**Hand-over after the customer visit: adjustable hand grip strengthener with a digital counter**

The customer distributes home fitness goods. Its buyers are climbers, racket players and people rebuilding hand strength. They want two hinged handles, squeezed in one hand, that open again by themselves, and a display of the squeezes done. Expected volume is 200,000 a year. It sells in the middle of the market: cost matters, but a grip that feels flimsy will come back.

What they ask for:

- **Force**, at the middle of the finger grip with the handles fully closed: at most 160 N at the lightest setting and at least 250 N at the heaviest. It is set steplessly by hand, can be read off, and does not drift in use.
- **Size**, open: at most 185 mm high and 120 mm wide. From the palm to the middle finger, at most 85 mm.
- **Mass:** at most 210 g.
- **Life:** half a million full squeezes at any setting.
- **Abuse:** it survives fingers slipping off at any setting, and a strong user pulling 440 N after the handles have closed.
- **Counter:** only full squeezes count, to at least 1,000. It is cleared by hand, but not by a touch under 2.5 N.
- **Battery:** three years at an hour a day. It can be changed at home, but not reached without a tool.
- **Surroundings:** indoors, sweaty hands, carried in a bag, never rinsed.

The maker moulds plastics, forms small metal parts and assembles by hand. Its electronics line places packaged chips only, no bare dies, and those chips need at least 1.6 V.

---

**What the hand asks of the hinge**

Four fingers at 20 mm each put the middle of the grip about 58 mm below the hinge. There, 250 N is a moment of 14.5 N m, and 160 N is 9.3 N m. Play and the give of plastic will take some of this off, so I aim near 300 N at the heavy end. A user who pulls on after closing must load handle against handle, never the counter. Fingers that slip off release the whole stored energy into the open stop.

**Where the resistance comes from**

A torsion spring round the hinge is compact at first sight. At 1,100 MPa in bending, 14.5 N m needs 5.1 mm wire. With a 30 mm mean coil it takes about 3.7 turns to stay soft enough for the lightest setting. That is over 20 mm of coil in a handle 20 mm thick, with no room left for hinge cheeks.

I use an exposed extension spring instead. It runs from a rivet in the palm handle's head, 54 mm from the hinge, to a barrel that projects forward from the finger handle. Squeezing swings the barrel down and stretches the spring.

The setting could change preload alone, by moving the upper hook. The lever then stays at 30 mm, and 250 N at the fingers takes 482 N of spring (250 × 58 / 30.1). Moving the lower hook outward along the barrel lengthens the lever to 38 mm as well, and 385 N is enough. So the lower hook travels, by 17.5 mm.

**A spring that fills its room**

The spring has 3.2 mm wire, 23.8 mm outside diameter and 9.5 coils, narrower toward the ends. It gives about 14.1 N/mm on 20 N of initial tension.

- Lightest, closed: 20 + 14.1 × 16.6 = 254 N. On a 30 mm lever that is 132 N at the fingers.
- Heaviest, closed: 20 + 14.1 × 29.9 = 441 N. On 37.7 mm that is 287 N.

The coil's shear is 8 × 441 × 20.6 / (π × 3.2³) = 706 MPa, and 870 MPa with the curvature factor of 1.23, about 48% of the wire's strength. For many cycles I would like 35%, but a wider coil does not fit: this one passes head and barrel by an estimated 0.3 mm. A fatigue test alone cannot settle this: the spring needs thicker wire and more coils, under a head that stands higher and further forward, so that the heavy setting stretches it less at rest. For the work stored now, 35% would take (48 / 35)² = 1.9 times the present 40 g or so of wire, and the brief leaves 27 g.

The hooks are drawn in to 5.3 mm radius, because bending grows with the radius. At the coil's own 10.3 mm they would see 1,410 MPa before any curvature factor; at 5.3 mm it is about 730. The wire is coiled and hooked in one run, then stress relieved, plated and baked.

**A setting that stays put**

The lower hook sits in the eye of a slider, a nut on an M6 × 1 lead screw. The lead angle is 3.4°, below the friction angle of steel on steel, so the pull cannot turn the screw. The nut is 9.4 mm square and runs in a channel 10 mm wide at its inner end, which keeps it from turning. It is sintered steel, since tab, eye and nut then come from one pressing, and is hardened.

The spring always draws the screw toward the hinge. The screw's head therefore bears through a washer on the collar, a drawn steel cup pressed over the barrel's mouth. At the light stop the thread pushes the other way and would walk the knob out. A washer peened on the screw's tip prevents this by bearing on a folded steel support, which is riveted into the barrel. The slider's tab shows the setting against eight engraved ticks, 2.5 mm apart.

**Two handles and their stops**

The spring pulls even at rest, so both handles are glass-filled nylon, PA6-GF30. At this volume, moulds with three slides each are worth their cost. Both handles part in the middle plane and are cored to keep the walls even. The finger handle's tongue, 9.2 mm thick, turns on a 4 mm rivet between the palm handle's cheeks.

Open, the tongue's tail lands on a 5 mm shelf about 15 mm behind the hinge. It carries 162 × 45 / 15 = 486 N at the heaviest setting. Closed, after 27.4° of swing, the finger grip meets the palm handle's foot some 90 mm below the hinge. The fingers get a TPE pad, moulded over the handle and keyed into its slots.

**Counting only the full squeeze**

A cam at the hinge would be tidy, but the last 2° of swing move a point 15 mm out by only 0.5 mm. At 80 mm they move it by nearly 3 mm. So a bump on the finger handle presses an acetal plunger in the palm handle's foot.

The plunger travels 2.9 mm: 0.9 mm free, then 2.0 mm on the switch's pin. The pin has closed by 1.5 mm and bottoms at 3 mm, so the switch never takes the grip.

One 1.5 V cell is below what the chip needs, so I take one 3 V CR1025. The display has four digits and meets the board through two elastomer strips, squeezed from 2.9 to 2.5 mm. All this sits in an ABS carrier that slides into the foot, held by one screw from the rear. With the screw out, the carrier draws out and the cell slides from its side. The reset button snaps into the carrier's end.

**What is formed and what is bought**

The carrier, head cover, button and plunger are injection moulded; cover and button have snaps that spring back. The knob is moulded over the screw's head. The support, cell clip and faceplate are stamped, and the lens is cut from PET film. The rivets are cold headed. The screw is extruded and headed, with a rolled thread, and stays unhardened so that its tip can be peened. Exposed steel is plated. Display, connector strips, switches, cell, washers and tapping screws are bought.

**Order of assembly**

1. Mould the pad over the finger handle, and the knob over the screw.
2. Thread washer, collar, slider, support and tip washer onto the screw, and peen the tip.
3. Slide this adjuster into the barrel, press the collar home and set the barrel rivet.
4. Hook the spring into the slider, put the tongue between the cheeks and set the hinge rivet.
5. Set the head rivet through the upper hook, and snap in the cover, toe first.
6. Build the counter in its carrier, push it into the foot and drive the rear screw.
7. Fit lens and faceplate.

**Check against the brief**

- **Force:** the lightest is met with the spring drawn here, 132 N of the 160 N allowed. The heaviest is 287 N for rigid pieces; about 268 N after an estimated 2 mm of play and give. That is only 7% above the 250 N asked, so play and give have to be measured and the new spring sized for them.
- **Stepless, readable, no drift:** the first two are met, by screw and ticks. The lead angle holds a steady pull; drift over many squeezes is to be tested.
- **Size:** 165 × 108 mm open as drawn. The higher head will take much of the 20 mm left, so the height is to be checked with it.
- **Reach to the middle finger:** met, about 75 mm from the palm handle's back to the second hollow, of 85 mm allowed.
- **Mass:** 183 g as drawn. At the work stored now, the new spring alone would add some 35 g and miss the limit of 210 g. The new head must therefore cut that work, or other pieces must get lighter, and the sum is to be done again with spring, head and buffer.
- **Half a million squeezes:** missed with this spring, and to be tested on its successor. In about the heaviest three fifths of the scale the coil is above my 35% guide. The hooks, at about 990 MPa with curvature and direct pull, and the finger handle's neck, at 45 MPa, still have to be worked out for fatigue.
- **Slipping fingers:** missed, and the main risk. The spring gives back (162 + 441) / 2 × 19.8 mm = 6 J, and the stop has no buffer. Taken wholly elastically, that is more than the nylon tongue bears, so the open stop needs a rubber buffer sized for it, perhaps further from the hinge, where the force is lower. That costs room in the handles, and the first mouldings still need a snap test.
- **440 N after closing:** the load passes from handle to handle, clear of the counter. The handles' strength is to be tested.
- **Full squeezes only:** met. The plunger touches the switch's pin only in the last 2.0 mm of its travel, less than 1.5° before the handles meet.
- **Count to 1,000:** missed so far. Four digits allow it, but the board as drawn has no chip. The chip, its circuit and its program are still to be worked out.
- **Reset touch:** met, 0.68 N/mm × 4.4 mm = 3.0 N at rest, above the 2.5 N asked.
- **Battery life:** not shown, as no chip is chosen. The cell holds about 30 mAh, so three years allow 1.1 µA on average, idle hours included. Chip and display must be chosen to stay below that.
- **Battery access:** met, by one screw.
- **Sweat:** to be tested. Nothing is sealed.
- **Cost:** not costed. Pieces, moulds and hand work are to be priced before release.

The model that follows still has the old spring, the bare stop and a board without a chip, and the force, size and mass above are worked out for these. I will not release it for tooling until the new spring, the buffer and the chip with its circuit are drawn in, nor for sale until these and the chip's program have passed their tests.

design.py (build123d, millimetres) builds the pieces and their assembly, and ends with product, the parts list, where each made piece names the folder of its shop programs. Its other words: bodies: what moves as one, the first standing still; joins: how the copies of a body hold; joints: a tree, each at 0 in the pose drawn; flexible: thin and springy; stops: copies that meet at the end of a range; couples: gears, screws, belts and cables; followers: pushed along until they touch; springs: their two ends; order: each copy with the way it comes from, and how far; show: about six seconds of the product at work; stands: false if it is held, hung or bolted down; set: formed after fitting; in_place: wound, tied or threaded where it sits; yearly: how many are made in a year; spec: the ratings, loads, sizes and flows of such a product; turn: leaves its place by turning. Part 1 of 2:

FILE: design.py
"""Adjustable hand grip strengthener with a digital counter."""
from functools import cache
from math import atan, atan2, cos, degrees, pi, radians, sin, sqrt, tan

from build123d import *

# Both handles are drawn flat about the pivot: y up, z toward the display's side.
PIVOT_HEIGHT, LEAN, SWING = 100.6, 5, 27.4  # each handle leans out by LEAN
HALF, FULLNESS, DRAFT = 10, 2.4, 0.6  # half thickness at the pivot; a fullness of 2 would be an ellipse
LUG_R, SEAM = 11.4, 0.45
TONGUE_HALF, TONGUE_R, TONGUE_FOOT, SIDE_PLAY = 4.6, 5.8, -8.5, 0.15
# The open stop: the tongue's tail reaches past the pivot and lands on a shelf inside the palm handle
TAIL_END, TAIL_SLOPE, TAIL_POCKET, TAIL_WEB = 19, 30, Pos(8.6, -3.8) * Rot(Z=-2), 4
STOP_Y, STOP_LAND, SHELF_T, SLOT_ROOF = -10.75, (12.6, 17.3), 5, 6.2

# Semi-tubular rivets, 4 mm
RIVET_D, RIVET_HOLE, RIVET_HEAD_D, RIVET_HEAD_H, RIVET_RIM, RIVET_GRIP = 4, 4.2, 5.8, 1.7, 0.5, 17
RIVET_BORE, RIVET_BORE_DEPTH, RIVET_ROLL = 2.8, 1, 0.9
HEAD_RIVET, BARREL_RIVET = (-7, 53.4), (-18.7, -2.2)

# Palm handle: corners (x, y, radius) of its outline, then of its flat crown
BACK, BACK_ROUND = 29, 8.7
PALM = [(0.5, -92.3, 2.5, 9.3, -91, 1), (BACK, -92.3, 2.5, BACK - BACK_ROUND, -91, 1), (BACK, 32, 90, BACK - BACK_ROUND, 32, 80),
        (25.5, 50.2, 3, 18, 52.2, 1), (-9.4, 65.8, 2.5, -5.4, 62.6, 1), (-16.6, 49.6, 2, -10.6, 50.4, 1),
        (6.4, 37.3, 10, 14.5, 37.8, 15), (6.4, 9.9, 7.5, 14.5, 1.6, 15.5), (-16, 9.9, 1, -15, 1.6, 0.3),
        (-16, -6.3, 1, -15, 0.4, 0.3), (-3, -10.3, 15, 0, -2, 20), (6.4, -16.3, 6, 14.5, -11.5, 13),
        (6.4, -44.5, 12, 14.5, -47, 16), (0.5, -53.7, 12, 9.3, -56, 6)]
PALM_TAPER = -0.014  # it thickens toward the foot
BORDER = [(33, 5.3, 0), (9.3, 10.4, 5.5), (21, -61.3, 4), (33, -64.3, 0)]
BORDER_W, BORDER_DEPTH, GROOVE_R, GROOVE_DEPTH = 1.6, 0.6, 0.65, 0.45
GROOVES, GROOVE_START, GROOVE_STEP, GROOVE_SLANT = 20, (14, 5), (0.57, -3.27), 11
HEAD_X, HEAD_Y, HEAD_SLANT = 8, 58, 24  # middle of the head's top face
HEAD_FLAT, HEAD_BEVEL = 15, 50  # the top face's width between its bevels, and their angle
HEAD = Pos(HEAD_X, HEAD_Y) * Rot(Z=-HEAD_SLANT)
COVER, COVER_W, COVER_R, COVER_T, COVER_SUNK = (-6, 23.5), 14, 5.5, 1.5, 0.9
OPENING, OPENING_W, TOE_LEDGE, HOOK_LEDGE, HOOK_SLOT_W = (-4.3, 21.8), 11.6, 3.2, 7.5, 7.6
SEAT_DEPTH, SEAT_W, SEAT_TILT = 15.2, 20, 3  # a seat under the head clears the spring's top coil at the heaviest setting
FOOT = Pos(14.8, -92)  # middle of the foot's mouth
BAY_W, BAY_T, BAY_R, BAY_DEPTH, BAY_PLAY = 23, 17.2, 7, 38, 0.12
SHANK = [(0.5, 0, 20.8, 16.1, 6.4), (2.15, 10, 16.7, 14.6, 4.8), (2.15, 106, 14.8, 12.7, 3.85)]  # its hollow: x, depth, section

# Finger handle, likewise; GRIP lies on the grip's inner edge
FINGER = [(-28.4, -105.1, 8.8, -34.5, -96.6, 1), (-17.6, -10.5, 9.5, -23.9, -1.8, 16), (-1, -10.5, 1, -2, -1.8, 0.3),
          (-1, 9.2, 1, -2, 0.8, 0.3), (-60, 10.1, 1, -59, 1.5, 0.3), (-60, -10, 1, -59, -1.4, 0.3),
          (-37.2, -10.3, 6.5, -27.4, -1.7, 14), (-46.6, -102.9, 8.8, -37.7, -96.2, 1)]
FINGER_TAPER = 0.014
GRIP = Pos(-17.6, -10.5) * Rot(Z=-6.5)
PAD_EDGE = [(-26, -7.6, 0), (-9.2, -5, 7.5), (-8, -85, 6.5), (-26, -86.3, 0)]
PAD_HOLLOW, PAD_CREST, PAD_FIRST, PAD_PITCH, PAD_SKIN, PAD_PROUD = -15.3, -20, -15.5, 20, 1.4, 0.3
DIMPLE, DIMPLE_D = (-33, -18.5, 9), 2.2
# Under the pad the grip is cored by two slots, which the rubber fills, and its spine flares into the neck
SPINE_FRONT, SPINE_CROWN, SPINE_FLARE, SPINE_RIB = -14.4, -9.9, [(-20.4, -1, 1), (-14.4, -14.5, 20)], 3.6
CORING_X, CORING_Y, CORING_W = -3.6, (-93, -16), 2.6
TIP_CORING_Y, TIP_CORING_W = (-100, -91), 4.6  # a tongue of the rubber fills the tip's core, flush with its front
NECK_CORING_X, NECK_FLOOR = -34.8, -13.7  # the neck is cored through the barrel's slot
KEYS, KEY_X, KEY_D = (-55, -75), -10.4, 2.4
BUMP_Y, BUMP_H, BUMP_L = -64, 2, 10
BARREL_END, SLOT_W, SLOT_END, SLOT_FOOT = -54.7, 7.4, -18.5, 4
SPIGOT_D, BARB_D, BARBS = 19.9, 20.28, (-2, -0.5)  # two barbed rings centre the collar, and the screw's head holds it on
CHANNEL_W, CHANNEL_Y, CHANNEL_END = 10, (-5.9, 4.9), -14
TICKS, TICK_R, TICK_FOOT, TICK_H = 8, 0.6, -0.7, (1.7, 4.3)

# Adjuster: M6 x 1 lead screw, ISO 7089 washers, M6 under its head and M3 on its tip
SCREW_D, PITCH, SCREW_HEAD_D, SCREW_HEAD_L, SHANK_L, WASHER_T = 6, 1, 9, 6.5, 2.8, 1.6
# A stud on its journal is peened over the tip washer: this ties the screw to the riveted support, and takes the jack force at the light stop
JOURNAL_D, JOURNAL_HOLE, END_PLAY = 4, 4.15, 0.4
STUD_D, PEEN_D, PEEN_H, TIP_WASHER_T = 3.1, 5, 1.2, 0.5
COLLAR_D, COLLAR_L, COLLAR_T, COLLAR_R, COLLAR_HOLE = 22, 5.3, 0.91, 1.2, 6.2  # a drawn cup needs this round a corner
KNOB_D, KNOB_L, KNOB_GAP, FLUTES = 23.4, 10.3, 0.9, 32
LIGHT, TRAVEL, SETTING = -29.5, 17.5, 1.5  # the slider's tab at the lightest setting, its travel, and how far along it stands
TAB_L, TAB_W, TAB_TOP = 6, 7, 13
EYE_W, EYE_TOP, NUT_W, NUT_RELIEF = 3.6, 10.3, 9.4, 3
# The eye is a straight land between two chamfers that end in flats; the hook rocks on their edges, which lie on a circle of SADDLE_R
EYE_CHAMFER, EYE_FLAT, SADDLE_R = 0.8, 0.25, 3.3
SUPPORT_T, SUPPORT_R, SUPPORT_PLAY = 0.91, 0.5, 0.15
COLLAR_X = BARREL_END - COLLAR_L
SUPPORT_X = LIGHT + TAB_L / 2
STUD_X = SUPPORT_X + SUPPORT_T + END_PLAY
NUT_L = SUPPORT_X - TRAVEL - COLLAR_X - COLLAR_T
SADDLE_Y = EYE_TOP + sqrt(SADDLE_R ** 2 - (TAB_L / 2 - EYE_CHAMFER) ** 2)
SUPPORT_L, SUPPORT_W = CHANNEL_END - SUPPORT_X - 0.3, CHANNEL_W - 2 * SUPPORT_PLAY
SUPPORT_Y = (CHANNEL_Y[0] + SUPPORT_PLAY, CHANNEL_Y[1] - SUPPORT_PLAY)

# Main spring: music wire, close wound and drawn as fitted
WIRE, COIL_R, COILS, KNEE_R = 3.2, 10.3, 9.5, 4.8
END_TAPER, END_EASE, END_R = (9.5, 340), (7.5, 60), 5
LOWER_END, UPPER_END = (END_TAPER, END_EASE, (END_R, 157)), (END_EASE, (END_R, 55))
RATE, INITIAL_TENSION, PRESTRETCH = 14.1, 20, 1.5  # N/mm, N, and the stretch at the lightest setting, which takes up the pins' play
LOWER_HOOK, LOWER_TAIL, UPPER_HOOK, UPPER_TAIL_R, UPPER_TAIL = 128, 4, 110, 9, 68  # the lower hook opens wide enough to thread the eye

# Counter, measured from FOOT
PLATE_W, PLATE_L, PLATE_R, PLATE_T, PLATE_Y = 10.2, 30.4, 2.2, 0.38, 17.7
WINDOW_W, WINDOW_L, WINDOW_R, VIEW_L, DISPLAY_Y = 7, 17, 0.5, 14, 22.3
GLASS_W, GLASS_L, GLASS_T, GLASS_Z, LEDGE = 11.5, 19.5, 0.7, 7, 1.9
STRIP_W, STRIP_L, STRIP_H = 1.7, 18, 2.9  # squeezed 14%
LENS_LAP, LENS_R, LENS_T = 0.9, 1, 0.5  # under the faceplate
BOARD_T, BOARD_Z, BOARD_HOLE, BOARD_R = 1.6, 2.2, 1.9, 0.6
BOARD_SCREWS = [(7.2, 11.4), (-6.5, 34.6)]
CELL, CELL_D, CELL_H = (4.45, 23.8), 10, 2.5
TRAY_W, TRAY_Y, TRAY_RIM, CARRIER_END, NAIL_Y = 19.4, 9, -4.2, 0.3, 4
# A screw from the rear holds the carrier by a post; without it the carrier slides out, and the cell out of its side
POST, POST_D, POST_SEAT, PILOT_D = (2, 35.4), 4, 9.35, 1.36
PLUNGER_Y, PLUNGER_W, PLUNGER_TIP = 11.8, 3.9, -17.2
GUIDE_END, GUIDE_WALL, GUIDE_PLAY, FLANGE_T, FLANGE_W, SKID_Z = -6.8, 1.2, 0.2, 1, 5.2, -7.9  # the plunger's channel
BUTTON_D, BUTTON_PROUD, BUTTON_WALL, BUTTON_STROKE = 14, 5, 1.5, 2.1
SKIRT_Y, SLIT_W, WINDOW_X = 5.9, 1.1, (5, 7.8)  # the button's sleeve
CATCHES, CATCH_ARC, CATCH_Y, CATCH_H = (30, 150, 210, 330), 22, 4.6, 0.5  # its barbs
SWITCH_L, SWITCH_W, PIN_D, PIN_PROUD = 4.6, 4.6, 2, 3
COUNT_GAP, RESET_GAP = 0.9, 0.1  # to the switches' pins, which the hard stops keep from bottoming
RETURN_D, RETURN_WIRE, RETURN_L, RETURN_FREE = 3.8, 0.3, 6.4, 9.5
RESET_D, RESET_WIRE, RESET_L, RESET_FREE = 4.2, 0.4, 7, 11.4
CLIP_SHEET, CLIP_R, CLIP_H, CLIP_SPAN, CLIP_FOOT, CLIP_ENDS = 0.25, 0.75, CELL_H + 0.3, CELL_D + 0.4, 2.5, (-4.4, 4.6)
LEAF_W, LEAF_ROOT, LEAF_L, LEAF_DIP, LEAF_GAP, STOP_X, STOP_W, STOP_H = 2.4, 2.8, 6, 9.3, 0.4, -5.3, 2.4, 2.2
COUNT_FACE, RESET_FACE = GUIDE_END + FLANGE_T + RETURN_L, 3.6  # where the switches stand
# The board: a tab carries the reset switch into the button, and notches pass the plunger's guide and the post
BOARD_HALF, BOARD_TAB, BOARD_TOP = TRAY_W / 2 - 0.4, 3.25, 37.2
BOARD = [(BOARD_TAB, RESET_FACE), (BOARD_TAB, TRAY_Y + 0.2), (BOARD_HALF, TRAY_Y + 0.2), (BOARD_HALF, POST[1] - 2.5), (POST[0] - 2.5, POST[1] - 2.5),
         (POST[0] - 2.5, BOARD_TOP), (-BOARD_HALF, BOARD_TOP), (-BOARD_HALF, PLUNGER_Y + 3.7), (GUIDE_END + 0.4, PLUNGER_Y + 3.7),
         (GUIDE_END + 0.4, TRAY_Y + 0.2), (-BOARD_TAB, TRAY_Y + 0.2), (-BOARD_TAB, RESET_FACE)]
CROWN = Pos(0, 0, HALF) * Rot(X=degrees(atan(PALM_TAPER)))  # the palm handle's flat face

UP = (Align.CENTER, Align.CENTER, Align.MIN)
ALONG_Y = Plane(origin=(0, 0, 0), x_dir=(1, 0, 0), z_dir=(0, 1, 0))


def on(location, plane):
    return Plane(location * plane.location)


def outline(corners, close=True):
    """A wire through corners (x, y, radius), rounded at each."""
    points = [Vector(*c[:2]) for c in corners]
    arcs = []
    for k in range(len(points)) if close else range(1, len(points) - 1):
        back, ahead = ((points[(k + step) % len(points)] - points[k]).normalized() for step in (-1, 1))
        reach = corners[k][2] / tan(radians(back.get_angle(ahead)) / 2)
        arcs.append(Edge.make_tangent_arc(points[k] + back * reach, -back, points[k] + ahead * reach))
    ends = [arcs[-1] @ 1 if close else points[0], *(arc @ 1 for arc in arcs)]
    edges = [edge for end, arc in zip(ends, arcs) for edge in (Edge.make_line(end, arc @ 0), arc)]
    return Wire(edges if close else edges + [Edge.make_line(ends[-1], points[-1])])


def pillow(corners, taper, half=HALF):
    """A handle's body: full and round from its outline up to a flat crown on either side."""
    levels = []
    for angle in range(-90, 91, 15):
        c, s = cos(radians(angle)), sin(radians(angle))
        r = (abs(c) ** FULLNESS + abs(s) ** FULLNESS) ** (-1 / FULLNESS)
        level = Plane((0, 0, r * s * half), (1, 0, 0), (0, -r * s * taper, 1))
        levels.append(level * outline([[top + (rim - top) * r * c for rim, top in zip(k[:3], k[3:])] for k in corners]))
    return Solid.make_loft(levels)


def drafted(face, depth, draft=1):
    """A face extruded to both sides of the parting, narrowing as it goes."""
    with BuildPart() as part:
        extrude(face, depth, dir=(0, 0, 1), taper=draft)
        mirror(about=Plane.XY)
    return part.part


def core(plane, width, height, radius, depth, draft=DRAFT):
    """A tapered pocket that starts on the plane."""
    with BuildPart() as part:
        with BuildSketch(plane):
            RectangleRounded(width, height, radius)
        extrude(amount=depth, taper=draft)
    return part.part


def under_top(x, depth):
    """The point at x that lies so deep under the head's top face."""
    return x, HEAD_Y - (x - HEAD_X) * tan(radians(HEAD_SLANT)) - depth / cos(radians(HEAD_SLANT))


def well(start, end, width, radius, depth):
    """An upright pocket in the head, its floor parallel to the top face."""
    grow = 20 * tan(radians(DRAFT))
    pocket = core(on(Pos((start + end) / 2, HEAD_Y + 20), Plane.XZ), end - start + 2 * grow, width + 2 * grow, radius + grow, 45)
    return pocket.split(on(HEAD, Plane.XZ.offset(depth)), Keep.BOTTOM)


def disc(radius, draft, depth=14):
    return drafted(Face(Wire.make_circle(radius)), depth, draft)


def rivet_seat():
    with BuildPart() as part:
        add(disc(RIVET_HOLE / 2 - 0.05, -DRAFT, RIVET_GRIP / 2))
        with Locations(Pos(Z=RIVET_GRIP / 2), Rot(X=180) * Pos(Z=RIVET_GRIP / 2)):
            Cone(RIVET_HEAD_D / 2 + 0.25, RIVET_HEAD_D / 2 + 0.35, 4, align=UP)
    return part.part


def groove(x, y):
    """A round groove that starts at x, y and runs round the palm's back to the other side."""
    lift, crown, side = GROOVE_R - GROOVE_DEPTH, BACK - BACK_ROUND, []
    for k in range(15):
        u = x + (BACK + lift - x) * sin(k * pi / 28)
        v = y - (u - x) * tan(radians(GROOVE_SLANT))
        across = min(max(u - crown, 0) / (BACK_ROUND + lift), 1)
        side.append(Vector(u, v, (HALF + PALM_TAPER * v + lift) * (1 - across ** FULLNESS) ** (1 / FULLNESS)))
    path = Edge.make_spline(side + [Vector(p.X, p.Y, -p.Z) for p in side[-2::-1]])
    return Solid.sweep(Face(Wire.make_circle(GROOVE_R, Plane(path @ 0, z_dir=path % 0))), path)


def border():
    """The channel round the ribbed field, with bevelled edges."""
    line = outline(BORDER, close=False)
    with BuildPart() as part:
        extrude(Pos(Z=-14) * Face(line.offset_2d(BORDER_W / 2)), 28, dir=(0, 0, 1))
        add(Pos(X=-BORDER_DEPTH) * pillow(PALM, PALM_TAPER, HALF - BORDER_DEPTH), mode=Mode.SUBTRACT)
    with BuildPart() as bevel:
        with BuildSketch(Plane(CROWN * Pos(Z=0.2))):
            add(Face(line.offset_2d(BORDER_W / 2 + 0.55)))
        extrude(amount=-BORDER_DEPTH - 0.1, taper=45)
        mirror(about=Plane.XY)
    return part.part, bevel.part


@cache
def palm_form():
    """The palm handle as the two mould halves shape it."""
    with BuildPart() as lug_end:
        with Locations((-12, 0)):
            Box(20, 30, 26)
        add(disc(LUG_R, 1), mode=Mode.SUBTRACT)
        with Locations((-2, -15), (-2, 15)):
            Box(4, 11, 26, mode=Mode.SUBTRACT)
    with BuildPart() as part:
        add(pillow(PALM, PALM_TAPER))
        for cut in (*border(), lug_end.part):
            add(cut, mode=Mode.SUBTRACT)
        add([groove(GROOVE_START[0] + k * GROOVE_STEP[0], GROOVE_START[1] + k * GROOVE_STEP[1]) for k in range(GROOVES)], mode=Mode.SUBTRACT)
        with Locations([HEAD * Rot(Y=turn) * Pos(Z=HEAD_FLAT / 2) * Rot(X=HEAD_BEVEL) for turn in (0, 180)]):
            Box(50, 5, 12, align=(Align.CENTER, Align.MIN, Align.CENTER), mode=Mode.SUBTRACT)
        with Locations((0, 0), HEAD_RIVET):
            add(rivet_seat(), mode=Mode.SUBTRACT)
        with Locations(FOOT * Pos(*POST, -POST_SEAT)):
            Cylinder(BOARD_HOLE / 2, 2, align=UP, mode=Mode.SUBTRACT)
            Cone(1.8, 1.9, 3, rotation=(180, 0, 0), align=UP, mode=Mode.SUBTRACT)
        for y, width, length, radius, depth in [
                (PLATE_Y, PLATE_W + 0.4, PLATE_L + 0.4, PLATE_R + 0.2, PLATE_T),  # faceplate's recess
                (PLATE_Y - PLATE_L / 2, 4.2, 1.4, 0.3, 1.4),  # pry notch
                (DISPLAY_Y, WINDOW_W + 2 * LENS_LAP + 0.3, WINDOW_L + 2 * LENS_LAP + 0.3, LENS_R + 0.1, PLATE_T + LENS_T),
                (DISPLAY_Y, WINDOW_W + 0.3, WINDOW_L + 0.3, 0.6, 4)]:
            add(core(on(CROWN * FOOT * Pos(0, y, 1), -Plane.XY), width, length, radius, depth + 1, 1.5), mode=Mode.SUBTRACT)
    return part.part


@cache
def palm_cores():
    """What the slides take out of it: from the foot, from the head's top, and from the inner side"""
    mouth = on(FOOT, ALONG_Y)
    grow = 20 * tan(radians(DRAFT))
    with BuildPart() as foot:
        add(core(mouth.offset(-20), BAY_W + 2 * grow, BAY_T + 2 * grow, BAY_R + grow, BAY_DEPTH + 20))
        add(core(on(Pos(X=-BAY_W / 2 - 1), mouth.offset(-20)), 9, PLUNGER_W + 1, 0.6, 20 + PLUNGER_Y + PLUNGER_W / 2 + 0.35, 0.5))
        for x, depth, *section in SHANK:  # it leaves a shoulder for the carrier
            with BuildSketch(on(Pos(X=x), mouth.offset(BAY_DEPTH + depth))):
                RectangleRounded(*section)
        loft(ruled=True)
        with BuildSketch(on(Pos(X=CELL[0] + CELL_D / 2 + 0.35), mouth.offset(CELL[1] - CELL_D / 4))):  # a rib down the back keeps the cell in its clip
            RectangleRounded(4, 2, 0.4, align=(Align.MIN, Align.CENTER))
        extrude(amount=130, taper=-0.5, mode=Mode.SUBTRACT)
        split(bisect_by=on(HEAD, Plane.XZ.offset(HOOK_LEDGE)), keep=Keep.TOP)
        with Locations(Pos(STOP_LAND[1], STOP_Y - SHELF_T) * Rot(Z=-DRAFT)):  # its front half ends under the shelf
            Box(15, 80, 20, align=(Align.MAX, Align.MIN, Align.CENTER), mode=Mode.SUBTRACT)
    with BuildPart() as head:
        add(well(COVER[0] - 0.15, COVER[1] + 0.15, COVER_W + 0.3, COVER_R + 0.15, COVER_SUNK))
        add(well(*OPENING, OPENING_W, 2, HOOK_LEDGE))
        add(well(OPENING[0] + 0.3, 7.2, OPENING_W - 1.8, 1.7, SEAT_DEPTH + 0.3))
        add(core(on(Pos(15.1, HEAD_Y + 2), Plane.XZ), 12.6, OPENING_W - 0.2, 1.7, HEAD_Y + 3 - SLOT_ROOF))
    with BuildPart() as side:
        with BuildSketch(on(HEAD * Pos(-1.5, -TOE_LEDGE - 11.1), Plane.YZ)):
            RectangleRounded(22, HOOK_SLOT_W, 0.8)
        extrude(amount=-45, taper=-0.7)
        with BuildSketch(on(HEAD * Pos(-14, -SEAT_DEPTH) * Rot(Z=-SEAT_TILT), Plane.XZ)):
            SlotOverall(25, SEAT_W)
        extrude(amount=8)
        with BuildSketch(Plane.YZ.offset(STOP_LAND[1] + 0.5)):  # its floor is the shelf
            with Locations(((STOP_Y + SLOT_ROOF) / 2, 0)):
                RectangleRounded(SLOT_ROOF - STOP_Y, 2 * (TONGUE_HALF + SIDE_PLAY), 0.5)
        extrude(amount=-50, taper=-0.5)
    return foot.part, head.part, side.part


def make_palm_handle():
    with BuildPart() as part:
        add(palm_form())
        for pocket in palm_cores():
            add(pocket, mode=Mode.SUBTRACT)
    return part.part

def make_head_cover():
    """A toe at the front and a springy hook at the back catch under ledges in the head"""
    with BuildPart() as part:
        with BuildSketch(Plane.XZ.offset(-70)):
            with Locations((sum(COVER) / 2, 0)):
                RectangleRounded(COVER[1] - COVER[0], COVER_W, COVER_R)
        extrude(amount=25)
        add(drafted(HEAD * Pos(0, COVER_T / 2 - COVER_SUNK) * Face.make_rect(50, COVER_T), 8, DRAFT), mode=Mode.INTERSECT)
        with BuildSketch():
            for x, side, ledge, lead in ((OPENING[0] + 0.15, -1, TOE_LEDGE + 0.2, 1.1), (OPENING[1] - 0.25, 1, HOOK_LEDGE + 0.2, 1.9)):
                leg = [(0, 0.5), (0, ledge), (0.8, ledge), (0.8, ledge + 0.3), (-0.2, ledge + lead), (-1.3, ledge + lead), (-1.3, 0.5)]
                Polygon(*[under_top(x + side * u, depth) for u, depth in leg[::-side]], align=None)
        extrude(amount=3, both=True)
    return part.part


def pad_region():
    with BuildSketch() as region:
        with BuildLine():
            add(outline(PAD_EDGE, close=False))
            Line(PAD_EDGE[0][:2], PAD_EDGE[-1][:2])
        make_face()
    return GRIP * drafted(region.face(), 14, -DRAFT)


def on_grip(corners):
    return [(*tuple((GRIP * Pos(x, y)).position)[:2], r, *tuple((GRIP * Pos(u, v)).position)[:2], q) for x, y, r, u, v, q in corners]

@cache
def spine():
    """The grip's hard core under the pad, with holes into its slots that key the rubber"""
    front = [(x, y, r, SPINE_CROWN + (x - SPINE_FRONT) / 10, y, r) for x, y, r in SPINE_FLARE]
    corners = [(5, -95, 1, 4, -94, 0.5), (5, -1, 1, 4, -1, 0.5), *front, (SPINE_FRONT, -95, 1, SPINE_CROWN, -94, 0.5)]
    with BuildPart() as part:
        add(pillow(on_grip(corners), FINGER_TAPER, HALF - PAD_SKIN))
        with Locations([GRIP * Pos(KEY_X, y) * Rot(X=turn) * Pos(Z=(SPINE_RIB + CORING_W) / 2) for y in KEYS for turn in (0, 180)]):
            Cone(KEY_D / 2, KEY_D / 2 + 0.15, 8, align=UP, mode=Mode.SUBTRACT)
    return part.part


def tongue():
    """Its outline, with the tail's land flat on the shelf."""
    heel, toe, top, hub = ((Rot(Z=2 * LEAN) * Pos(p)).position for p in (
        *((x, STOP_Y - (STOP_LAND[1] + 0.5 - x) * tan(radians(0.5))) for x in STOP_LAND), (-14, TONGUE_R), (TONGUE_R * tan(radians(TAIL_SLOPE / 2)), TONGUE_R)))
    toe += (toe - heel) * (TAIL_END - toe.X) / (toe.X - heel.X)
    tip = hub.Y - (TAIL_END - hub.X) * tan(radians(TAIL_SLOPE - 2 * LEAN))
    return Face(outline([(top.X, TONGUE_FOOT, 0.5), (heel.X, heel.Y, 3), (toe.X, toe.Y, 0.6), (TAIL_END, tip, 2), (hub.X, hub.Y, TONGUE_R), (top.X, top.Y, 0.5)]))


@cache
def finger_blank():
    """The finger handle's outside."""
    r, end = SPIGOT_D / 2, COLLAR_T - COLLAR_L
    barbs = [corner for z in BARBS for corner in ((r, z - 1.1), (BARB_D / 2, z - 0.5), (BARB_D / 2, z), (r, z))]
    with BuildPart() as bump:
        with Locations(GRIP * Pos(BUMP_H - 4.2, BUMP_Y) * Rot(X=90)):
            add(Solid.make_sphere(1).transform_geometry(Matrix([[4.2, 0, 0, 0], [0, 4, 0, 0], [0, 0, BUMP_L / 2 + 0.8, 0]])))
    with BuildPart() as part:
        add(pillow(FINGER, FINGER_TAPER))
        split(bisect_by=Plane.YZ.offset(BARREL_END))
        add(disc(LUG_R + SEAM, -1), mode=Mode.SUBTRACT)
        add([drafted(tongue(), TONGUE_HALF), bump.part])
        add(Plane.YZ.offset(BARREL_END) * turned((0, end), (r - 1, end), (r, end + 1), *barbs, (r, 0), (0, 0)))
    return part.part


@cache
def finger_form():
    """The finger handle as the two mould halves shape it."""
    with BuildPart() as part:
        add(finger_blank())
        add(pad_region() - spine(), mode=Mode.SUBTRACT)
        with Locations(BARREL_RIVET):
            add(rivet_seat(), mode=Mode.SUBTRACT)
        add(disc(RIVET_HOLE / 2 - 0.01, -DRAFT, TONGUE_HALF), mode=Mode.SUBTRACT)
        for side in (Plane.XY, -Plane.XY):
            add(core(on(TAIL_POCKET, side.offset(-5)), 12, 4, 1.8, 5 - TAIL_WEB / 2, 2), mode=Mode.SUBTRACT)
        for k in range(TICKS):  # the scale, engraved
            with Locations(Pos(LIGHT - TRAVEL * k / (TICKS - 1), TICK_FOOT, HALF + 0.2) * Rot(X=-92)):
                Cylinder(TICK_R, TICK_H[0] + (TICK_H[1] - TICK_H[0]) * k / (TICKS - 1), align=UP, mode=Mode.SUBTRACT)
    return part.part


@cache
def finger_cores():
    """What the slides take out of it: the neck's pocket and the slot over it, the barrel's channel and the rest of the slot, and the grip's slots"""
    meet = SLOT_W + 2 * (SLOT_END - NECK_CORING_X) * tan(radians(0.5))  # the slot's width where its two slides meet
    with BuildPart() as neck:
        add(core(on(Pos((NECK_CORING_X + SLOT_END - 0.2) / 2, HALF + 2), Plane.XZ), SLOT_END - 0.2 - NECK_CORING_X, SLOT_W - 0.02, 1.5, HALF + 2 - NECK_FLOOR, 0.5))
        with BuildSketch(ALONG_Y.offset(SLOT_FOOT)):
            Polygon((NECK_CORING_X, -meet / 2), (SLOT_END, -SLOT_W / 2), (SLOT_END, SLOT_W / 2), (NECK_CORING_X, meet / 2), align=None)
        extrude(amount=HALF + 2 - SLOT_FOOT, taper=-0.5)
    with BuildPart() as barrel:
        with BuildSketch(Plane.YZ.offset(CHANNEL_END)):
            with Locations((sum(CHANNEL_Y) / 2, 0)):
                RectangleRounded(CHANNEL_Y[1] - CHANNEL_Y[0], CHANNEL_W, 0.3)
        extrude(amount=-70, taper=-0.5)
        with BuildSketch(Plane.YZ.offset(NECK_CORING_X)):
            with Locations((SLOT_FOOT, 0)):
                Rectangle(10, meet, align=(Align.MIN, Align.CENTER))
        extrude(amount=-70 + CHANNEL_END - NECK_CORING_X, taper=-0.5)
        add(core(on(Pos(Y=-2.7), Plane.YZ.offset(CHANNEL_END)), 5.6, 3.2, 1, 9.5))
    with BuildPart() as grip:
        slots = [(CORING_Y, side * (SPINE_RIB + CORING_W) / 2, CORING_W, 1.2) for side in (1, -1)]
        for (low, high), z, width, radius in [*slots, (TIP_CORING_Y, 0, TIP_CORING_W, 0.4)]:
            with BuildSketch(Plane.YZ.offset(-20)):
                with Locations(((low + high) / 2, z)):
                    RectangleRounded(high - low, width, radius)
            extrude(amount=-55, taper=-0.5)
        split(bisect_by=on(GRIP, Plane.YZ.offset(CORING_X)), keep=Keep.BOTTOM)
    return neck.part, barrel.part, grip.part


@cache
def make_finger_handle():
    with BuildPart() as part:
        add(finger_form())
        for pocket in finger_cores():
            add(pocket, mode=Mode.SUBTRACT)
    return part.part


@cache
def pad_blank():
    """The pad's outside, with four hollows for the fingers."""
    waves = [(PAD_CREST if k % 2 else PAD_HOLLOW, PAD_FIRST - k * PAD_PITCH / 2, 6.5 if k % 2 else 9) for k in range(7)]
    front = [(-17.5, -3, 1), (-21.3, -8.3, 1.2), *waves, (-19.8, -84.8, 1.6), (-15.5, -89, 1)]
    corners = [(2, -89, 1, 1, -88, 0.5), (2, -3, 1, 1, -4, 0.5), *[(x, y, r, -9.5 + (x - PAD_HOLLOW) / 5, min(max(y, -88), -4), r / 2 if r < 2 else 2 * r) for x, y, r in front]]
    with BuildPart() as part:
        add(pillow(on_grip(corners), FINGER_TAPER, HALF + PAD_PROUD))
        add(pad_region(), mode=Mode.INTERSECT)
        with Locations(DIMPLE):
            Cone(DIMPLE_D / 2 - 0.2, DIMPLE_D / 2 + 0.2, 2, align=UP, mode=Mode.SUBTRACT)
    return part.part


def make_finger_pad():
    with BuildPart() as part:
        add(pad_blank())
        add(spine(), mode=Mode.SUBTRACT)
        add(finger_form() & finger_cores()[-1])  # what fills the slots
    return part.part


def turned(*profile):
    """A piece revolved about z from corners (r, z) or (r, z, radius)."""
    with BuildPart() as part:
        with BuildSketch(Plane.XZ) as section:
            Polygon(*[p[:2] for p in profile], align=None)
            for r, z, radius in (p for p in profile if len(p) > 2):
                fillet(section.vertices().sort_by_distance((r, z))[0], radius)
        revolve(axis=Axis.Z)
    return part.part


def make_rivet(tail=0):
    """As set; with a tail, as it is headed."""
    r, head, bore = RIVET_D / 2, RIVET_HEAD_D / 2, RIVET_BORE / 2
    end = -RIVET_GRIP
    with BuildPart() as part:
        with BuildSketch(Plane.XZ):
            with BuildLine():
                dome = TangentArc((0, RIVET_HEAD_H), (head, RIVET_RIM), tangent=(1, 0))
                roll = [(r, end - tail + 0.6), (r - 0.25, end - tail), (bore, end - tail)] if tail else [(r, end), (head, end), (head, end - RIVET_ROLL), (bore, end - RIVET_ROLL)]
                Polyline(dome @ 1, (head, 0), (r, 0), *roll, (bore, end + RIVET_BORE_DEPTH), (0, end + RIVET_BORE_DEPTH), dome @ 0)
            make_face()
        revolve(axis=Axis.Z)
        if not tail:
            fillet(part.edges().filter_by(GeomType.CIRCLE).group_by(Axis.Z)[0], 0.6)
    return part.part


def knob_form():
    r = KNOB_D / 2
    hub = SCREW_HEAD_D / 2 + 1.8
    with BuildPart() as part:
        add(turned((r - 2.2, 0), (r, 0, 0.5), (r - 0.4, 7.6, 2), (6, KNOB_L - 0.9), (5.2, KNOB_L - 0.9), (4.8, KNOB_L - 0.3), (0, KNOB_L),
                   (0, 1.2), (hub, 1.2), (hub + 0.2, 6.8, 0.6), (r - 2.4, 6, 0.6)))
        with BuildSketch(Plane.XY.offset(1.4)):
            with PolarLocations(r + 0.3, FLUTES):
                RectangleRounded(1.7, 1, 0.3)
        extrude(amount=KNOB_L, taper=-1.2, mode=Mode.SUBTRACT)
    return part.part


def make_knob():
    """Moulded over the lead screw's knurled head."""
    return knob_form() - SCREW_IN_KNOB * make_lead_screw()


SCREW_IN_KNOB = Pos(Z=WASHER_T - KNOB_GAP) * Rot(X=180)
SCREW_L = SUPPORT_X - END_PLAY - COLLAR_X + WASHER_T  # from the head to the journal
STUD_Z = STUD_X - COLLAR_X + WASHER_T
PEEN_Z = STUD_Z + TIP_WASHER_T


def make_lead_screw(tail=0):
    """As peened; with a tail, as it is headed."""
    r, head, journal, stud = SCREW_D / 2, SCREW_HEAD_D / 2, JOURNAL_D / 2, STUD_D / 2
    end = PEEN_Z + (tail or PEEN_H)
    tip = [(stud, end, 0.3)] if tail else [(stud, PEEN_Z), (PEEN_D / 2, PEEN_Z), (PEEN_D / 2, end, 0.8)]
    return turned((0, -SCREW_HEAD_L), (head, -SCREW_HEAD_L, 0.5), (head, 0, 0.3), (r, 0), (r, SCREW_L - 1.5), (journal, SCREW_L), (journal, STUD_Z),
                  (stud, STUD_Z), *tip, (0, end))


def make_collar():
    r, t = COLLAR_D / 2, COLLAR_T
    return turned((COLLAR_HOLE / 2, 0), (r, 0, COLLAR_R + t), (r, COLLAR_L), (r - t, COLLAR_L), (r - t, t, COLLAR_R), (COLLAR_HOLE / 2, t))


def slider_eye():
    """Round at its top; its floor is the nut's top."""
    length = 2 * EYE_TOP - NUT_W
    with BuildPart() as part:
        with BuildSketch():
            SlotOverall(length, EYE_W)
        extrude(amount=-TAB_L)
        for side in (Plane.XY, -Plane.XY.offset(-TAB_L)):
            with BuildSketch(side.offset(-EYE_CHAMFER)):
                SlotOverall(length + 2 * EYE_FLAT, EYE_W + 2 * EYE_FLAT)
            extrude(amount=EYE_CHAMFER, taper=-45)
        split(bisect_by=Plane.YZ)
    return Pos(X=NUT_W / 2) * part.part


def make_slider():
    """A nut, with the tab and its eye at the end toward the pivot."""
    with BuildPart() as part:
        with BuildSketch():
            RectangleRounded(NUT_W, NUT_W, 0.4)
        extrude(amount=-NUT_L)
        with BuildSketch() as tab:
            Rectangle(TAB_TOP, TAB_W, align=(Align.MIN, Align.CENTER))
            fillet(tab.vertices().group_by(Axis.X)[-1], 1)
        extrude(amount=-TAB_L)
        add(slider_eye(), mode=Mode.SUBTRACT)
        Cylinder(SCREW_D / 2, 2 * NUT_L, mode=Mode.SUBTRACT)
        with Locations((0, 0, -NUT_L)):  # clears the end of the screw's thread
            Cylinder(SCREW_D / 2 + 0.15, 2 * NUT_RELIEF, mode=Mode.SUBTRACT)
    return part.part


def make_screw_support():
    """A U of strip: its base carries the screw's journal, its legs the barrel rivet"""
    with BuildPart() as part:
        with BuildSketch(Plane.YZ.offset(SUPPORT_Y[0])):
            RectangleRounded(SUPPORT_W, 3 * SUPPORT_L, SUPPORT_R + SUPPORT_T, align=(Align.CENTER, Align.MIN))
            offset(amount=-SUPPORT_T, mode=Mode.SUBTRACT)
        extrude(amount=SUPPORT_Y[1] - SUPPORT_Y[0])
        split(bisect_by=Plane.XY.offset(SUPPORT_L), keep=Keep.BOTTOM)
        chamfer(part.edges().filter_by(Axis.Y).group_by(Axis.Z)[-1], 1)
        Cylinder(JOURNAL_HOLE / 2, 4, mode=Mode.SUBTRACT)
        with Locations(Pos(BARREL_RIVET[1], 0, BARREL_RIVET[0] - SUPPORT_X) * Rot(X=90)):
            Cylinder(RIVET_HOLE / 2, 2 * SUPPORT_W, mode=Mode.SUBTRACT)
    return part.part


def arcs_end(arcs, reach=0):
    """Where arcs (radius, angle) that start along y end, or so far beyond."""
    point = Vector(0, reach)
    for radius, angle in arcs[::-1]:
        point = (point + (radius, 0)).rotate(Axis.Z, angle) - (radius, 0)
    return point


def knee(arcs):
    """Where a hook rises from the coil's end: its radius, its angle round the axis, and its height in pitches."""
    point, turn = arcs_end(arcs, KNEE_R) + (COIL_R, 0), sum(angle for _, angle in arcs)
    climb = sum(angle for _, angle in arcs[:-2]) / 360 + arcs_end(arcs[-2:]).Y / (2 * pi * COIL_R)
    return point.length, turn + (degrees(atan2(point.Y, point.X)) - turn) % 360, climb


PALM_AT = Pos(0, 0, PIVOT_HEIGHT) * Rot(X=90) * Rot(Z=LEAN)
FINGER_AT = Pos(0, 0, PIVOT_HEIGHT) * Rot(X=90) * Rot(Z=-LEAN)
UPPER_ANCHOR = (PALM_AT * Pos(*HEAD_RIVET)).position
LOWER_ANCHOR, LIGHT_ANCHOR = ((FINGER_AT * Pos(LIGHT - along, SADDLE_Y)).position for along in (SETTING, 0))
STRETCH = PRESTRETCH + (UPPER_ANCHOR - LOWER_ANCHOR).length - (UPPER_ANCHOR - LIGHT_ANCHOR).length
(LOWER_R, LOWER_TURN, LOWER_RISE), (UPPER_R, UPPER_TURN, UPPER_RISE) = knee(LOWER_END), knee(UPPER_END)
TURNS = COILS - (LOWER_TURN + UPPER_TURN) / 360
RISES = LOWER_RISE + TURNS + UPPER_RISE  # pitches from knee to knee
COIL_PITCH = WIRE + STRETCH / RISES
INSIDE_HOOKS = (UPPER_ANCHOR - LOWER_ANCHOR).length + RIVET_D / 2 + SADDLE_R
COIL_MIDDLE = LOWER_R - WIRE / 2 + KNEE_R + (LOWER_RISE + TURNS / 2) * COIL_PITCH  # from inside the lower hook
UPPER_LEG = INSIDE_HOOKS + WIRE - LOWER_R - UPPER_R - 2 * KNEE_R - RISES * COIL_PITCH


def spring_end(arcs, leg, bends, tail=0):
    """From the coil's upper end: a tighter coil if it has one, two flat arcs, the knee, and the hook's leg, bends (radius, angle) and tail."""
    hook_r, turn, _ = knee(arcs)
    at, edges = Rot(Z=-turn) * Pos(COIL_R, 0, TURNS * COIL_PITCH / 2), []
    for radius, angle in arcs[:-2]:
        edges.append(at * Pos(X=-radius) * Edge.make_helix(COIL_PITCH, COIL_PITCH * angle / 360, radius))
        at *= Pos(X=-radius) * Rot(Z=angle) * Pos(radius, 0, COIL_PITCH * angle / 360)
    at *= Rot(X=degrees(atan(COIL_PITCH / (2 * pi * COIL_R))))
    for radius, angle in arcs[-2:]:
        edges.append(at * Pos(X=-radius) * Edge.make_circle(radius, start_angle=0, end_angle=angle))
        at *= Pos(X=-radius) * Rot(Z=angle) * Pos(X=radius)
    start, corner, rise = at.position, Vector(hook_r, 0, at.position.Z), Vector(0, 0, KNEE_R)
    edges.append(Edge.make_bezier(start, start + (edges[-1] % 1) * 0.55 * KNEE_R, corner + rise * 0.45, corner + rise))
    if leg:
        edges.append(Edge.make_line(corner + rise, corner + rise + (0, 0, leg)))
    for radius, angle in bends:
        start, heading = edges[-1] @ 1, edges[-1] % 1
        edges.append(Edge.make_tangent_arc(start, heading, start + heading.rotate(Axis.Y, -angle / 2) * 2 * radius * sin(radians(angle / 2))))
    return edges + ([Edge.make_line(edges[-1] @ 1, edges[-1] @ 1 + (edges[-1] % 1) * tail)] if tail else [])


def spring_path():
    """The coil's axis is z, its middle the origin."""
    coil = Rot(Z=180 + LOWER_TURN) * Pos(Z=-TURNS * COIL_PITCH / 2) * Edge.make_helix(COIL_PITCH, TURNS * COIL_PITCH, COIL_R)
    lower = [Rot(Y=180) * edge for edge in spring_end(LOWER_END, 0, [(LOWER_R, LOWER_HOOK)], LOWER_TAIL)]
    upper = spring_end(UPPER_END, UPPER_LEG, [(UPPER_R, UPPER_HOOK), (UPPER_TAIL_R, UPPER_TAIL)])
    return [*lower, *(coil.trim(k / 20, (k + 1) / 20) for k in range(20)), *upper]


def make_main_spring():
    with BuildPart() as part:
        path = Wire(spring_path())
        with BuildSketch(Plane(path @ 0, z_dir=path % 0)):
            Circle(WIRE / 2)
        sweep(path=path)
    return part.part


def plunger_channel():
    """Open to the rear."""
    with BuildPart() as part:
        with BuildSketch(Plane.XY.offset((PLUNGER_W + GUIDE_PLAY) / 2)):
            with Locations((GUIDE_END + 0.5, PLUNGER_Y)):
                Rectangle(9, PLUNGER_W + GUIDE_PLAY, align=(Align.MAX, Align.CENTER))
        extrude(amount=-12, taper=-0.5)
    return part.part

def make_carrier():
    """The counter's tray: its end closes the foot and is the reset button's sleeve"""
    mouth, top, floor = ALONG_Y.offset(CARRIER_END), BAY_DEPTH - 0.1, BOARD_Z + BOARD_T
    with BuildPart() as part:
        add(core(mouth, BAY_W - 2 * BAY_PLAY, BAY_T - 2 * BAY_PLAY, BAY_R - BAY_PLAY, top))
        add(drafted(Pos(0, top - 25) * Face.make_rect(50, 50), 10), mode=Mode.INTERSECT)
        with BuildSketch():  # key that closes the plunger's slot in the foot, with a notch for a nail
            with Locations((-BAY_W / 2 - 0.4, CARRIER_END)):
                Rectangle(3, PLUNGER_Y - CARRIER_END, align=(Align.CENTER, Align.MIN))
            with Locations((-BAY_W / 2 - 2, NAIL_Y)):
                Rectangle(3, 2.5, mode=Mode.SUBTRACT)
        extrude(amount=PLUNGER_W / 2, both=True)
        for z, x, y, width, length in [
                (floor, 0, TRAY_Y, TRAY_W, 45), (TRAY_RIM, 0, TRAY_Y + 0.3, 2 * TRAY_W, 45),
                (floor, 0, RESET_FACE - 0.3, 2 * BOARD_TAB + 0.4, TRAY_Y),  # passes the board's tab
                (0, 0, 0, PIN_D + 0.4, TRAY_Y),  # the reset switch's pin
                (BOARD_Z + 0.2, TRAY_W / 2, CELL[1] - CELL_D / 2 - 0.5, 6, 45)]:  # and the cell
            with BuildSketch(Plane.XY.offset(z)):
                with Locations((x, y)):
                    Rectangle(width, length, align=(Align.CENTER, Align.MIN))
            extrude(amount=-13, taper=-0.5, mode=Mode.SUBTRACT)
        with BuildSketch(Plane.XY.offset(floor)):  # the plunger's guide
            with Locations((GUIDE_END + 0.03, PLUNGER_Y)):
                Rectangle(GUIDE_END + TRAY_W / 2 + 0.6, PLUNGER_W + GUIDE_PLAY + 2 * GUIDE_WALL + 0.1, align=(Align.MAX, Align.CENTER))
        extrude(amount=-floor - PLUNGER_W / 2 - 0.5, taper=0.5)
        add(plunger_channel(), mode=Mode.SUBTRACT)
        with BuildSketch(Plane.XY.offset(GLASS_Z)):
            with Locations((0, DISPLAY_Y)):
                Rectangle(GLASS_W + 0.2, GLASS_L + 0.2)
            with Locations((-2.3, 35), (-2.6, 10.2), (2.6, 10.2)):
                Rectangle(4, 2.2)
        extrude(amount=GLASS_Z * -0.5, taper=-DRAFT, mode=Mode.SUBTRACT)
        with BuildSketch(Plane.XY.offset(GLASS_Z)):
            with Locations((0, DISPLAY_Y)):
                Rectangle(WINDOW_W - 0.4, VIEW_L)
        extrude(amount=3, mode=Mode.SUBTRACT)
        rear = -BAY_T / 2 + POST[1] * tan(radians(DRAFT))
        with Locations((*POST, rear)):
            Cone(POST_D / 2 - 0.13, POST_D / 2, floor - rear, align=UP)
        with Locations((*POST, rear), *((x, y, floor) for x, y in BOARD_SCREWS)):
            Cylinder(PILOT_D / 2, 5, align=UP, mode=Mode.SUBTRACT)
        for side in (1, -1):  # windows for the button's barbs
            window = Face.make_rect(WINDOW_X[1] - WINDOW_X[0], SKIRT_Y + BUTTON_STROKE + 0.1 - CATCH_Y)
            add(drafted(Pos(side * sum(WINDOW_X) / 2, (CATCH_Y + SKIRT_Y + BUTTON_STROKE + 0.2) / 2) * window, 10, -0.5), mode=Mode.SUBTRACT)
        add(button_bore(), mode=Mode.SUBTRACT)
    return part.part


def button_bore():
    """Its end stops the reset button."""
    with BuildPart() as part:
        with BuildSketch(ALONG_Y):
            Circle(BUTTON_D / 2 + 0.18)
        extrude(amount=SKIRT_Y + BUTTON_STROKE, taper=DRAFT)
    return part.part

def make_plunger():
    """Along x, from the face of its flange."""
    tip = PLUNGER_TIP - GUIDE_END
    with BuildPart() as part:
        with BuildSketch():
            Rectangle(-tip - 1.3, PLUNGER_W, align=(Align.MAX, Align.CENTER))
            with Locations((tip + 1.2, 1.1), (tip + 1.2, -1.1)):
                SlotOverall(2.4, 1)
            Rectangle(FLANGE_T, FLANGE_W, align=(Align.MIN, Align.CENTER))
            SlotOverall(-tip - 4.2, 1.5, align=(Align.MAX, Align.CENTER), mode=Mode.SUBTRACT)
        extrude(amount=PLUNGER_W / 2, both=True)
        with BuildSketch(Plane.XY.offset(-PLUNGER_W / 2)):  # a skid on the foot's rear wall keeps the inner end in its channel
            Rectangle(FLANGE_T, PLUNGER_W, align=(Align.MIN, Align.CENTER))
        extrude(amount=SKID_Z + PLUNGER_W / 2, taper=0.5)
        with BuildSketch(Plane.YZ.offset(FLANGE_T)):
            Circle(1.4)
        extrude(amount=RETURN_L - PIN_PROUD - COUNT_GAP)
    return part.part


def button_slits():
    with BuildPart() as part:
        with BuildSketch(Plane.XY.offset(BUTTON_PROUD + CARRIER_END + 0.1)):
            with Locations([Rot(Z=arm + way * (CATCH_ARC / 2 + 4)) * Pos(X=BUTTON_D / 2) for arm in CATCHES for way in (1, -1)]):
                Rectangle(3, SLIT_W)
        extrude(amount=SKIRT_Y, taper=-0.5)
    return part.part


def make_reset_button():
    """A cup with a stem. Its skirt runs in the carrier's sleeve, where four barbs on slit arms catch"""
    r, catch, rim = BUTTON_D / 2, BUTTON_PROUD + CATCH_Y, BUTTON_PROUD + SKIRT_Y
    seat, stem = BUTTON_PROUD + RESET_FACE - RESET_L, BUTTON_PROUD + RESET_FACE - PIN_PROUD - RESET_GAP
    barb = Plane.XZ * Face(Wire.make_polygon([(r - 0.5, catch), (r + CATCH_H, catch), (r + CATCH_H, catch + 0.3), (r - 0.1, rim), (r - 0.5, rim)]))
    with BuildPart() as part:
        add(turned((0, 0), (r - 0.09, 0, 0.4), (r, catch), (r - 0.05, rim), (r - 1, rim), (r - 1.1, BUTTON_WALL, 0.5), (2.25, BUTTON_WALL), (2.2, seat),
                   (1.55, seat), (1.5, stem), (0, stem)))
        for arm in CATCHES:
            revolve(Rot(Z=arm - CATCH_ARC / 2) * barb, Axis.Z, CATCH_ARC)
        add(button_slits(), mode=Mode.SUBTRACT)
    return part.part


def make_lens():
    with BuildPart() as part:
        with BuildSketch():
            RectangleRounded(WINDOW_W + 2 * LENS_LAP, WINDOW_L + 2 * LENS_LAP, LENS_R)
        extrude(amount=LENS_T)
    return part.part


def make_faceplate():
    with BuildPart() as part:
        with BuildSketch():
            RectangleRounded(PLATE_W, PLATE_L, PLATE_R)
            with Locations((0, DISPLAY_Y - PLATE_Y)):
                RectangleRounded(WINDOW_W, WINDOW_L, WINDOW_R, mode=Mode.SUBTRACT)
        extrude(amount=PLATE_T)
    return part.part


def make_circuit_board():
    """Its top, with the parts, faces away from the display"""
    with BuildPart() as part:
        with BuildSketch():
            add(Face(outline([(-x, y, BOARD_R) for x, y in BOARD[::-1]])))
            with Locations([(-x, y) for x, y in BOARD_SCREWS]):
                Circle(BOARD_HOLE / 2, mode=Mode.SUBTRACT)
        extrude(amount=BOARD_T)
    return part.part


def make_cell_clip():
    """A bridge over the cell, with a leaf that presses on it and a stop behind it"""
    t, y, top = CLIP_SHEET, (CLIP_SPAN + CLIP_SHEET) / 2, CLIP_H + CLIP_SHEET / 2
    dip = radians(LEAF_DIP)

    def strip(plane, width, *points):
        path = plane * outline([(*p, CLIP_R + t / 2) for p in points], close=False)
        return Solid.sweep(Plane(path @ 0, plane.z_dir, path % 0) * Face.make_rect(width, t), path)

    with BuildPart() as part:
        add(strip(Plane.YZ.offset(sum(CLIP_ENDS) / 2), CLIP_ENDS[1] - CLIP_ENDS[0], (-y - CLIP_FOOT, t / 2), (-y, t / 2), (-y, top), (y, top), (y, t / 2), (y + CLIP_FOOT, t / 2)))
        with Locations((LEAF_ROOT + 0.3, 0, top)):
            Box(LEAF_L + 0.3 + LEAF_GAP, LEAF_W + 2 * LEAF_GAP, 1, align=(Align.MAX, Align.CENTER, Align.CENTER), mode=Mode.SUBTRACT)
        add(strip(Plane.XZ, LEAF_W, (LEAF_ROOT + 0.3, top), (LEAF_ROOT, top), (LEAF_ROOT - LEAF_L * cos(dip), top - LEAF_L * sin(dip))))
        add(strip(Plane.XZ, STOP_W, (CLIP_ENDS[0], top), (STOP_X, top), (STOP_X, top - STOP_H)))
    return part.part


def make_return_spring(outer=RETURN_D, wire=RETURN_WIRE, length=RETURN_L):
    return turned((outer / 2 - wire, 0), (outer / 2, 0), (outer / 2, length), (outer / 2 - wire, length))


def make_reset_spring():
    return make_return_spring(RESET_D, RESET_WIRE, RESET_L)


def make_display():
    with BuildPart() as part:
        with Locations((0, 0, -GLASS_T)):
            Box(GLASS_W, GLASS_L, GLASS_T, align=UP)
        with Locations((0, 0, -2 * GLASS_T)):
            Box(GLASS_W - 2 * LEDGE, GLASS_L, GLASS_T, align=UP)
    return part.part


def make_connector():
    return Box(STRIP_W, STRIP_L, STRIP_H, align=UP)


def make_switch():
    """Its face is z = 0, and its pin points to -z."""
    with BuildPart() as part:
        Box(SWITCH_W, 2 * BOARD_Z, SWITCH_L, align=UP)
        Cylinder(PIN_D / 2 + 0.05, SWITCH_L - 0.8, align=UP, mode=Mode.SUBTRACT)
    return part.part


def make_switch_pin():
    return turned((0, -PIN_PROUD), (PIN_D / 2, -PIN_PROUD, 0.3), (PIN_D / 2, 1.5), (0, 1.5))


def make_cell():
    return turned((0, 0), (3.9, 0), (3.9, 0.3), (CELL_D / 2, 0.3, 0.3), (CELL_D / 2, CELL_H, 0.3), (0, CELL_H))


def make_board_screw():
    return turned((0, -5), (0.15, -5), (0.85, -3.64), (0.85, 0), (1.6, 0), (1.6, 0.82), (1.1, 1.41), (0, 1.41))


def make_thrust_washer():
    return turned((3.2, 0), (6, 0), (6, WASHER_T), (3.2, WASHER_T))


def make_tip_washer():
    return turned((1.6, 0), (3.5, 0), (3.5, TIP_WASHER_T), (1.6, TIP_WASHER_T))


def in_barrel(x):
    """On the screw's axis: z toward the pivot, x up."""
    return FINGER_AT * Plane.YZ.offset(x).location


COUNTER = PALM_AT * FOOT
COUNT_AT = COUNTER * Pos(COUNT_FACE, PLUNGER_Y) * Plane.YZ.location
RESET_AT = COUNTER * Pos(0, RESET_FACE) * ALONG_Y.location
CELL_AT = COUNTER * Pos(*CELL, BOARD_Z) * Rot(X=180)
PULL = (UPPER_ANCHOR - LOWER_ANCHOR).normalized()
SPRING_AT = Pos(LOWER_ANCHOR + PULL * (COIL_MIDDLE - SADDLE_R)) * Rot(Y=degrees(atan2(PULL.X, PULL.Z)))

if __name__ == "__main__":
    rivet, connector, board_screw = make_rivet(), make_connector(), make_board_screw()
    switch, switch_pin = make_switch(), make_switch_pin()
    assembly = Compound(children=[
        PALM_AT * make_palm_handle(),  # Palm handle-1
        PALM_AT * make_head_cover(),  # Head cover-1
        FINGER_AT * make_finger_handle(),  # Finger handle-1
        FINGER_AT * make_finger_pad(),  # Finger pad-1
        *[at * Pos(x, y, RIVET_GRIP / 2) * rivet for at, (x, y) in ((PALM_AT, (0, 0)), (PALM_AT, HEAD_RIVET), (FINGER_AT, BARREL_RIVET))],  # Rivet
        SPRING_AT * make_main_spring(),  # Main spring-1
        in_barrel(COLLAR_X - KNOB_GAP) * Rot(X=180) * make_knob(),  # Knob-1
        in_barrel(COLLAR_X - WASHER_T) * make_lead_screw(),  # Lead screw-1
        in_barrel(COLLAR_X - WASHER_T) * make_thrust_washer(),  # Thrust washer-1
        in_barrel(COLLAR_X) * make_collar(),  # Collar-1
        in_barrel(STUD_X) * make_tip_washer(),  # Tip washer-1
        in_barrel(SUPPORT_X - SETTING) * make_slider(),  # Slider-1
        in_barrel(SUPPORT_X) * make_screw_support(),  # Screw support-1
        COUNTER * make_carrier(),  # Carrier-1
        PALM_AT * CROWN * FOOT * Pos(0, PLATE_Y, -PLATE_T) * make_faceplate(),  # Faceplate-1
        PALM_AT * CROWN * FOOT * Pos(0, DISPLAY_Y, -PLATE_T - LENS_T) * make_lens(),  # Lens-1
        COUNTER * Pos(0, DISPLAY_Y, GLASS_Z) * make_display(),  # Display-1
        *[COUNTER * Pos(way * (GLASS_W - STRIP_W) / 2, DISPLAY_Y, BOARD_Z + BOARD_T) * connector for way in (1, -1)],  # Connector
        COUNTER * Pos(Z=BOARD_Z + BOARD_T) * Rot(Y=180) * make_circuit_board(),  # Circuit board-1
        *[COUNTER * Pos(*at) * Rot(Y=180) * board_screw for at in (*((x, y, BOARD_Z) for x, y in BOARD_SCREWS), (*POST, -POST_SEAT))],  # Board screw
        CELL_AT * make_cell_clip(),  # Cell clip-1
        CELL_AT * make_cell(),  # Cell-1
        *[at * switch for at in (COUNT_AT, RESET_AT)],  # Switch
        *[at * switch_pin for at in (COUNT_AT, RESET_AT)],  # Switch pin
        COUNT_AT * Pos(Z=-RETURN_L) * make_return_spring(),  # Return spring-1
        RESET_AT * Pos(Z=-RESET_L) * make_reset_spring(),  # Reset spring-1
        COUNTER * Pos(GUIDE_END, PLUNGER_Y) * make_plunger(),  # Plunger-1
        COUNTER * ALONG_Y.offset(-BUTTON_PROUD).location * make_reset_button(),  # Reset button-1
    ])
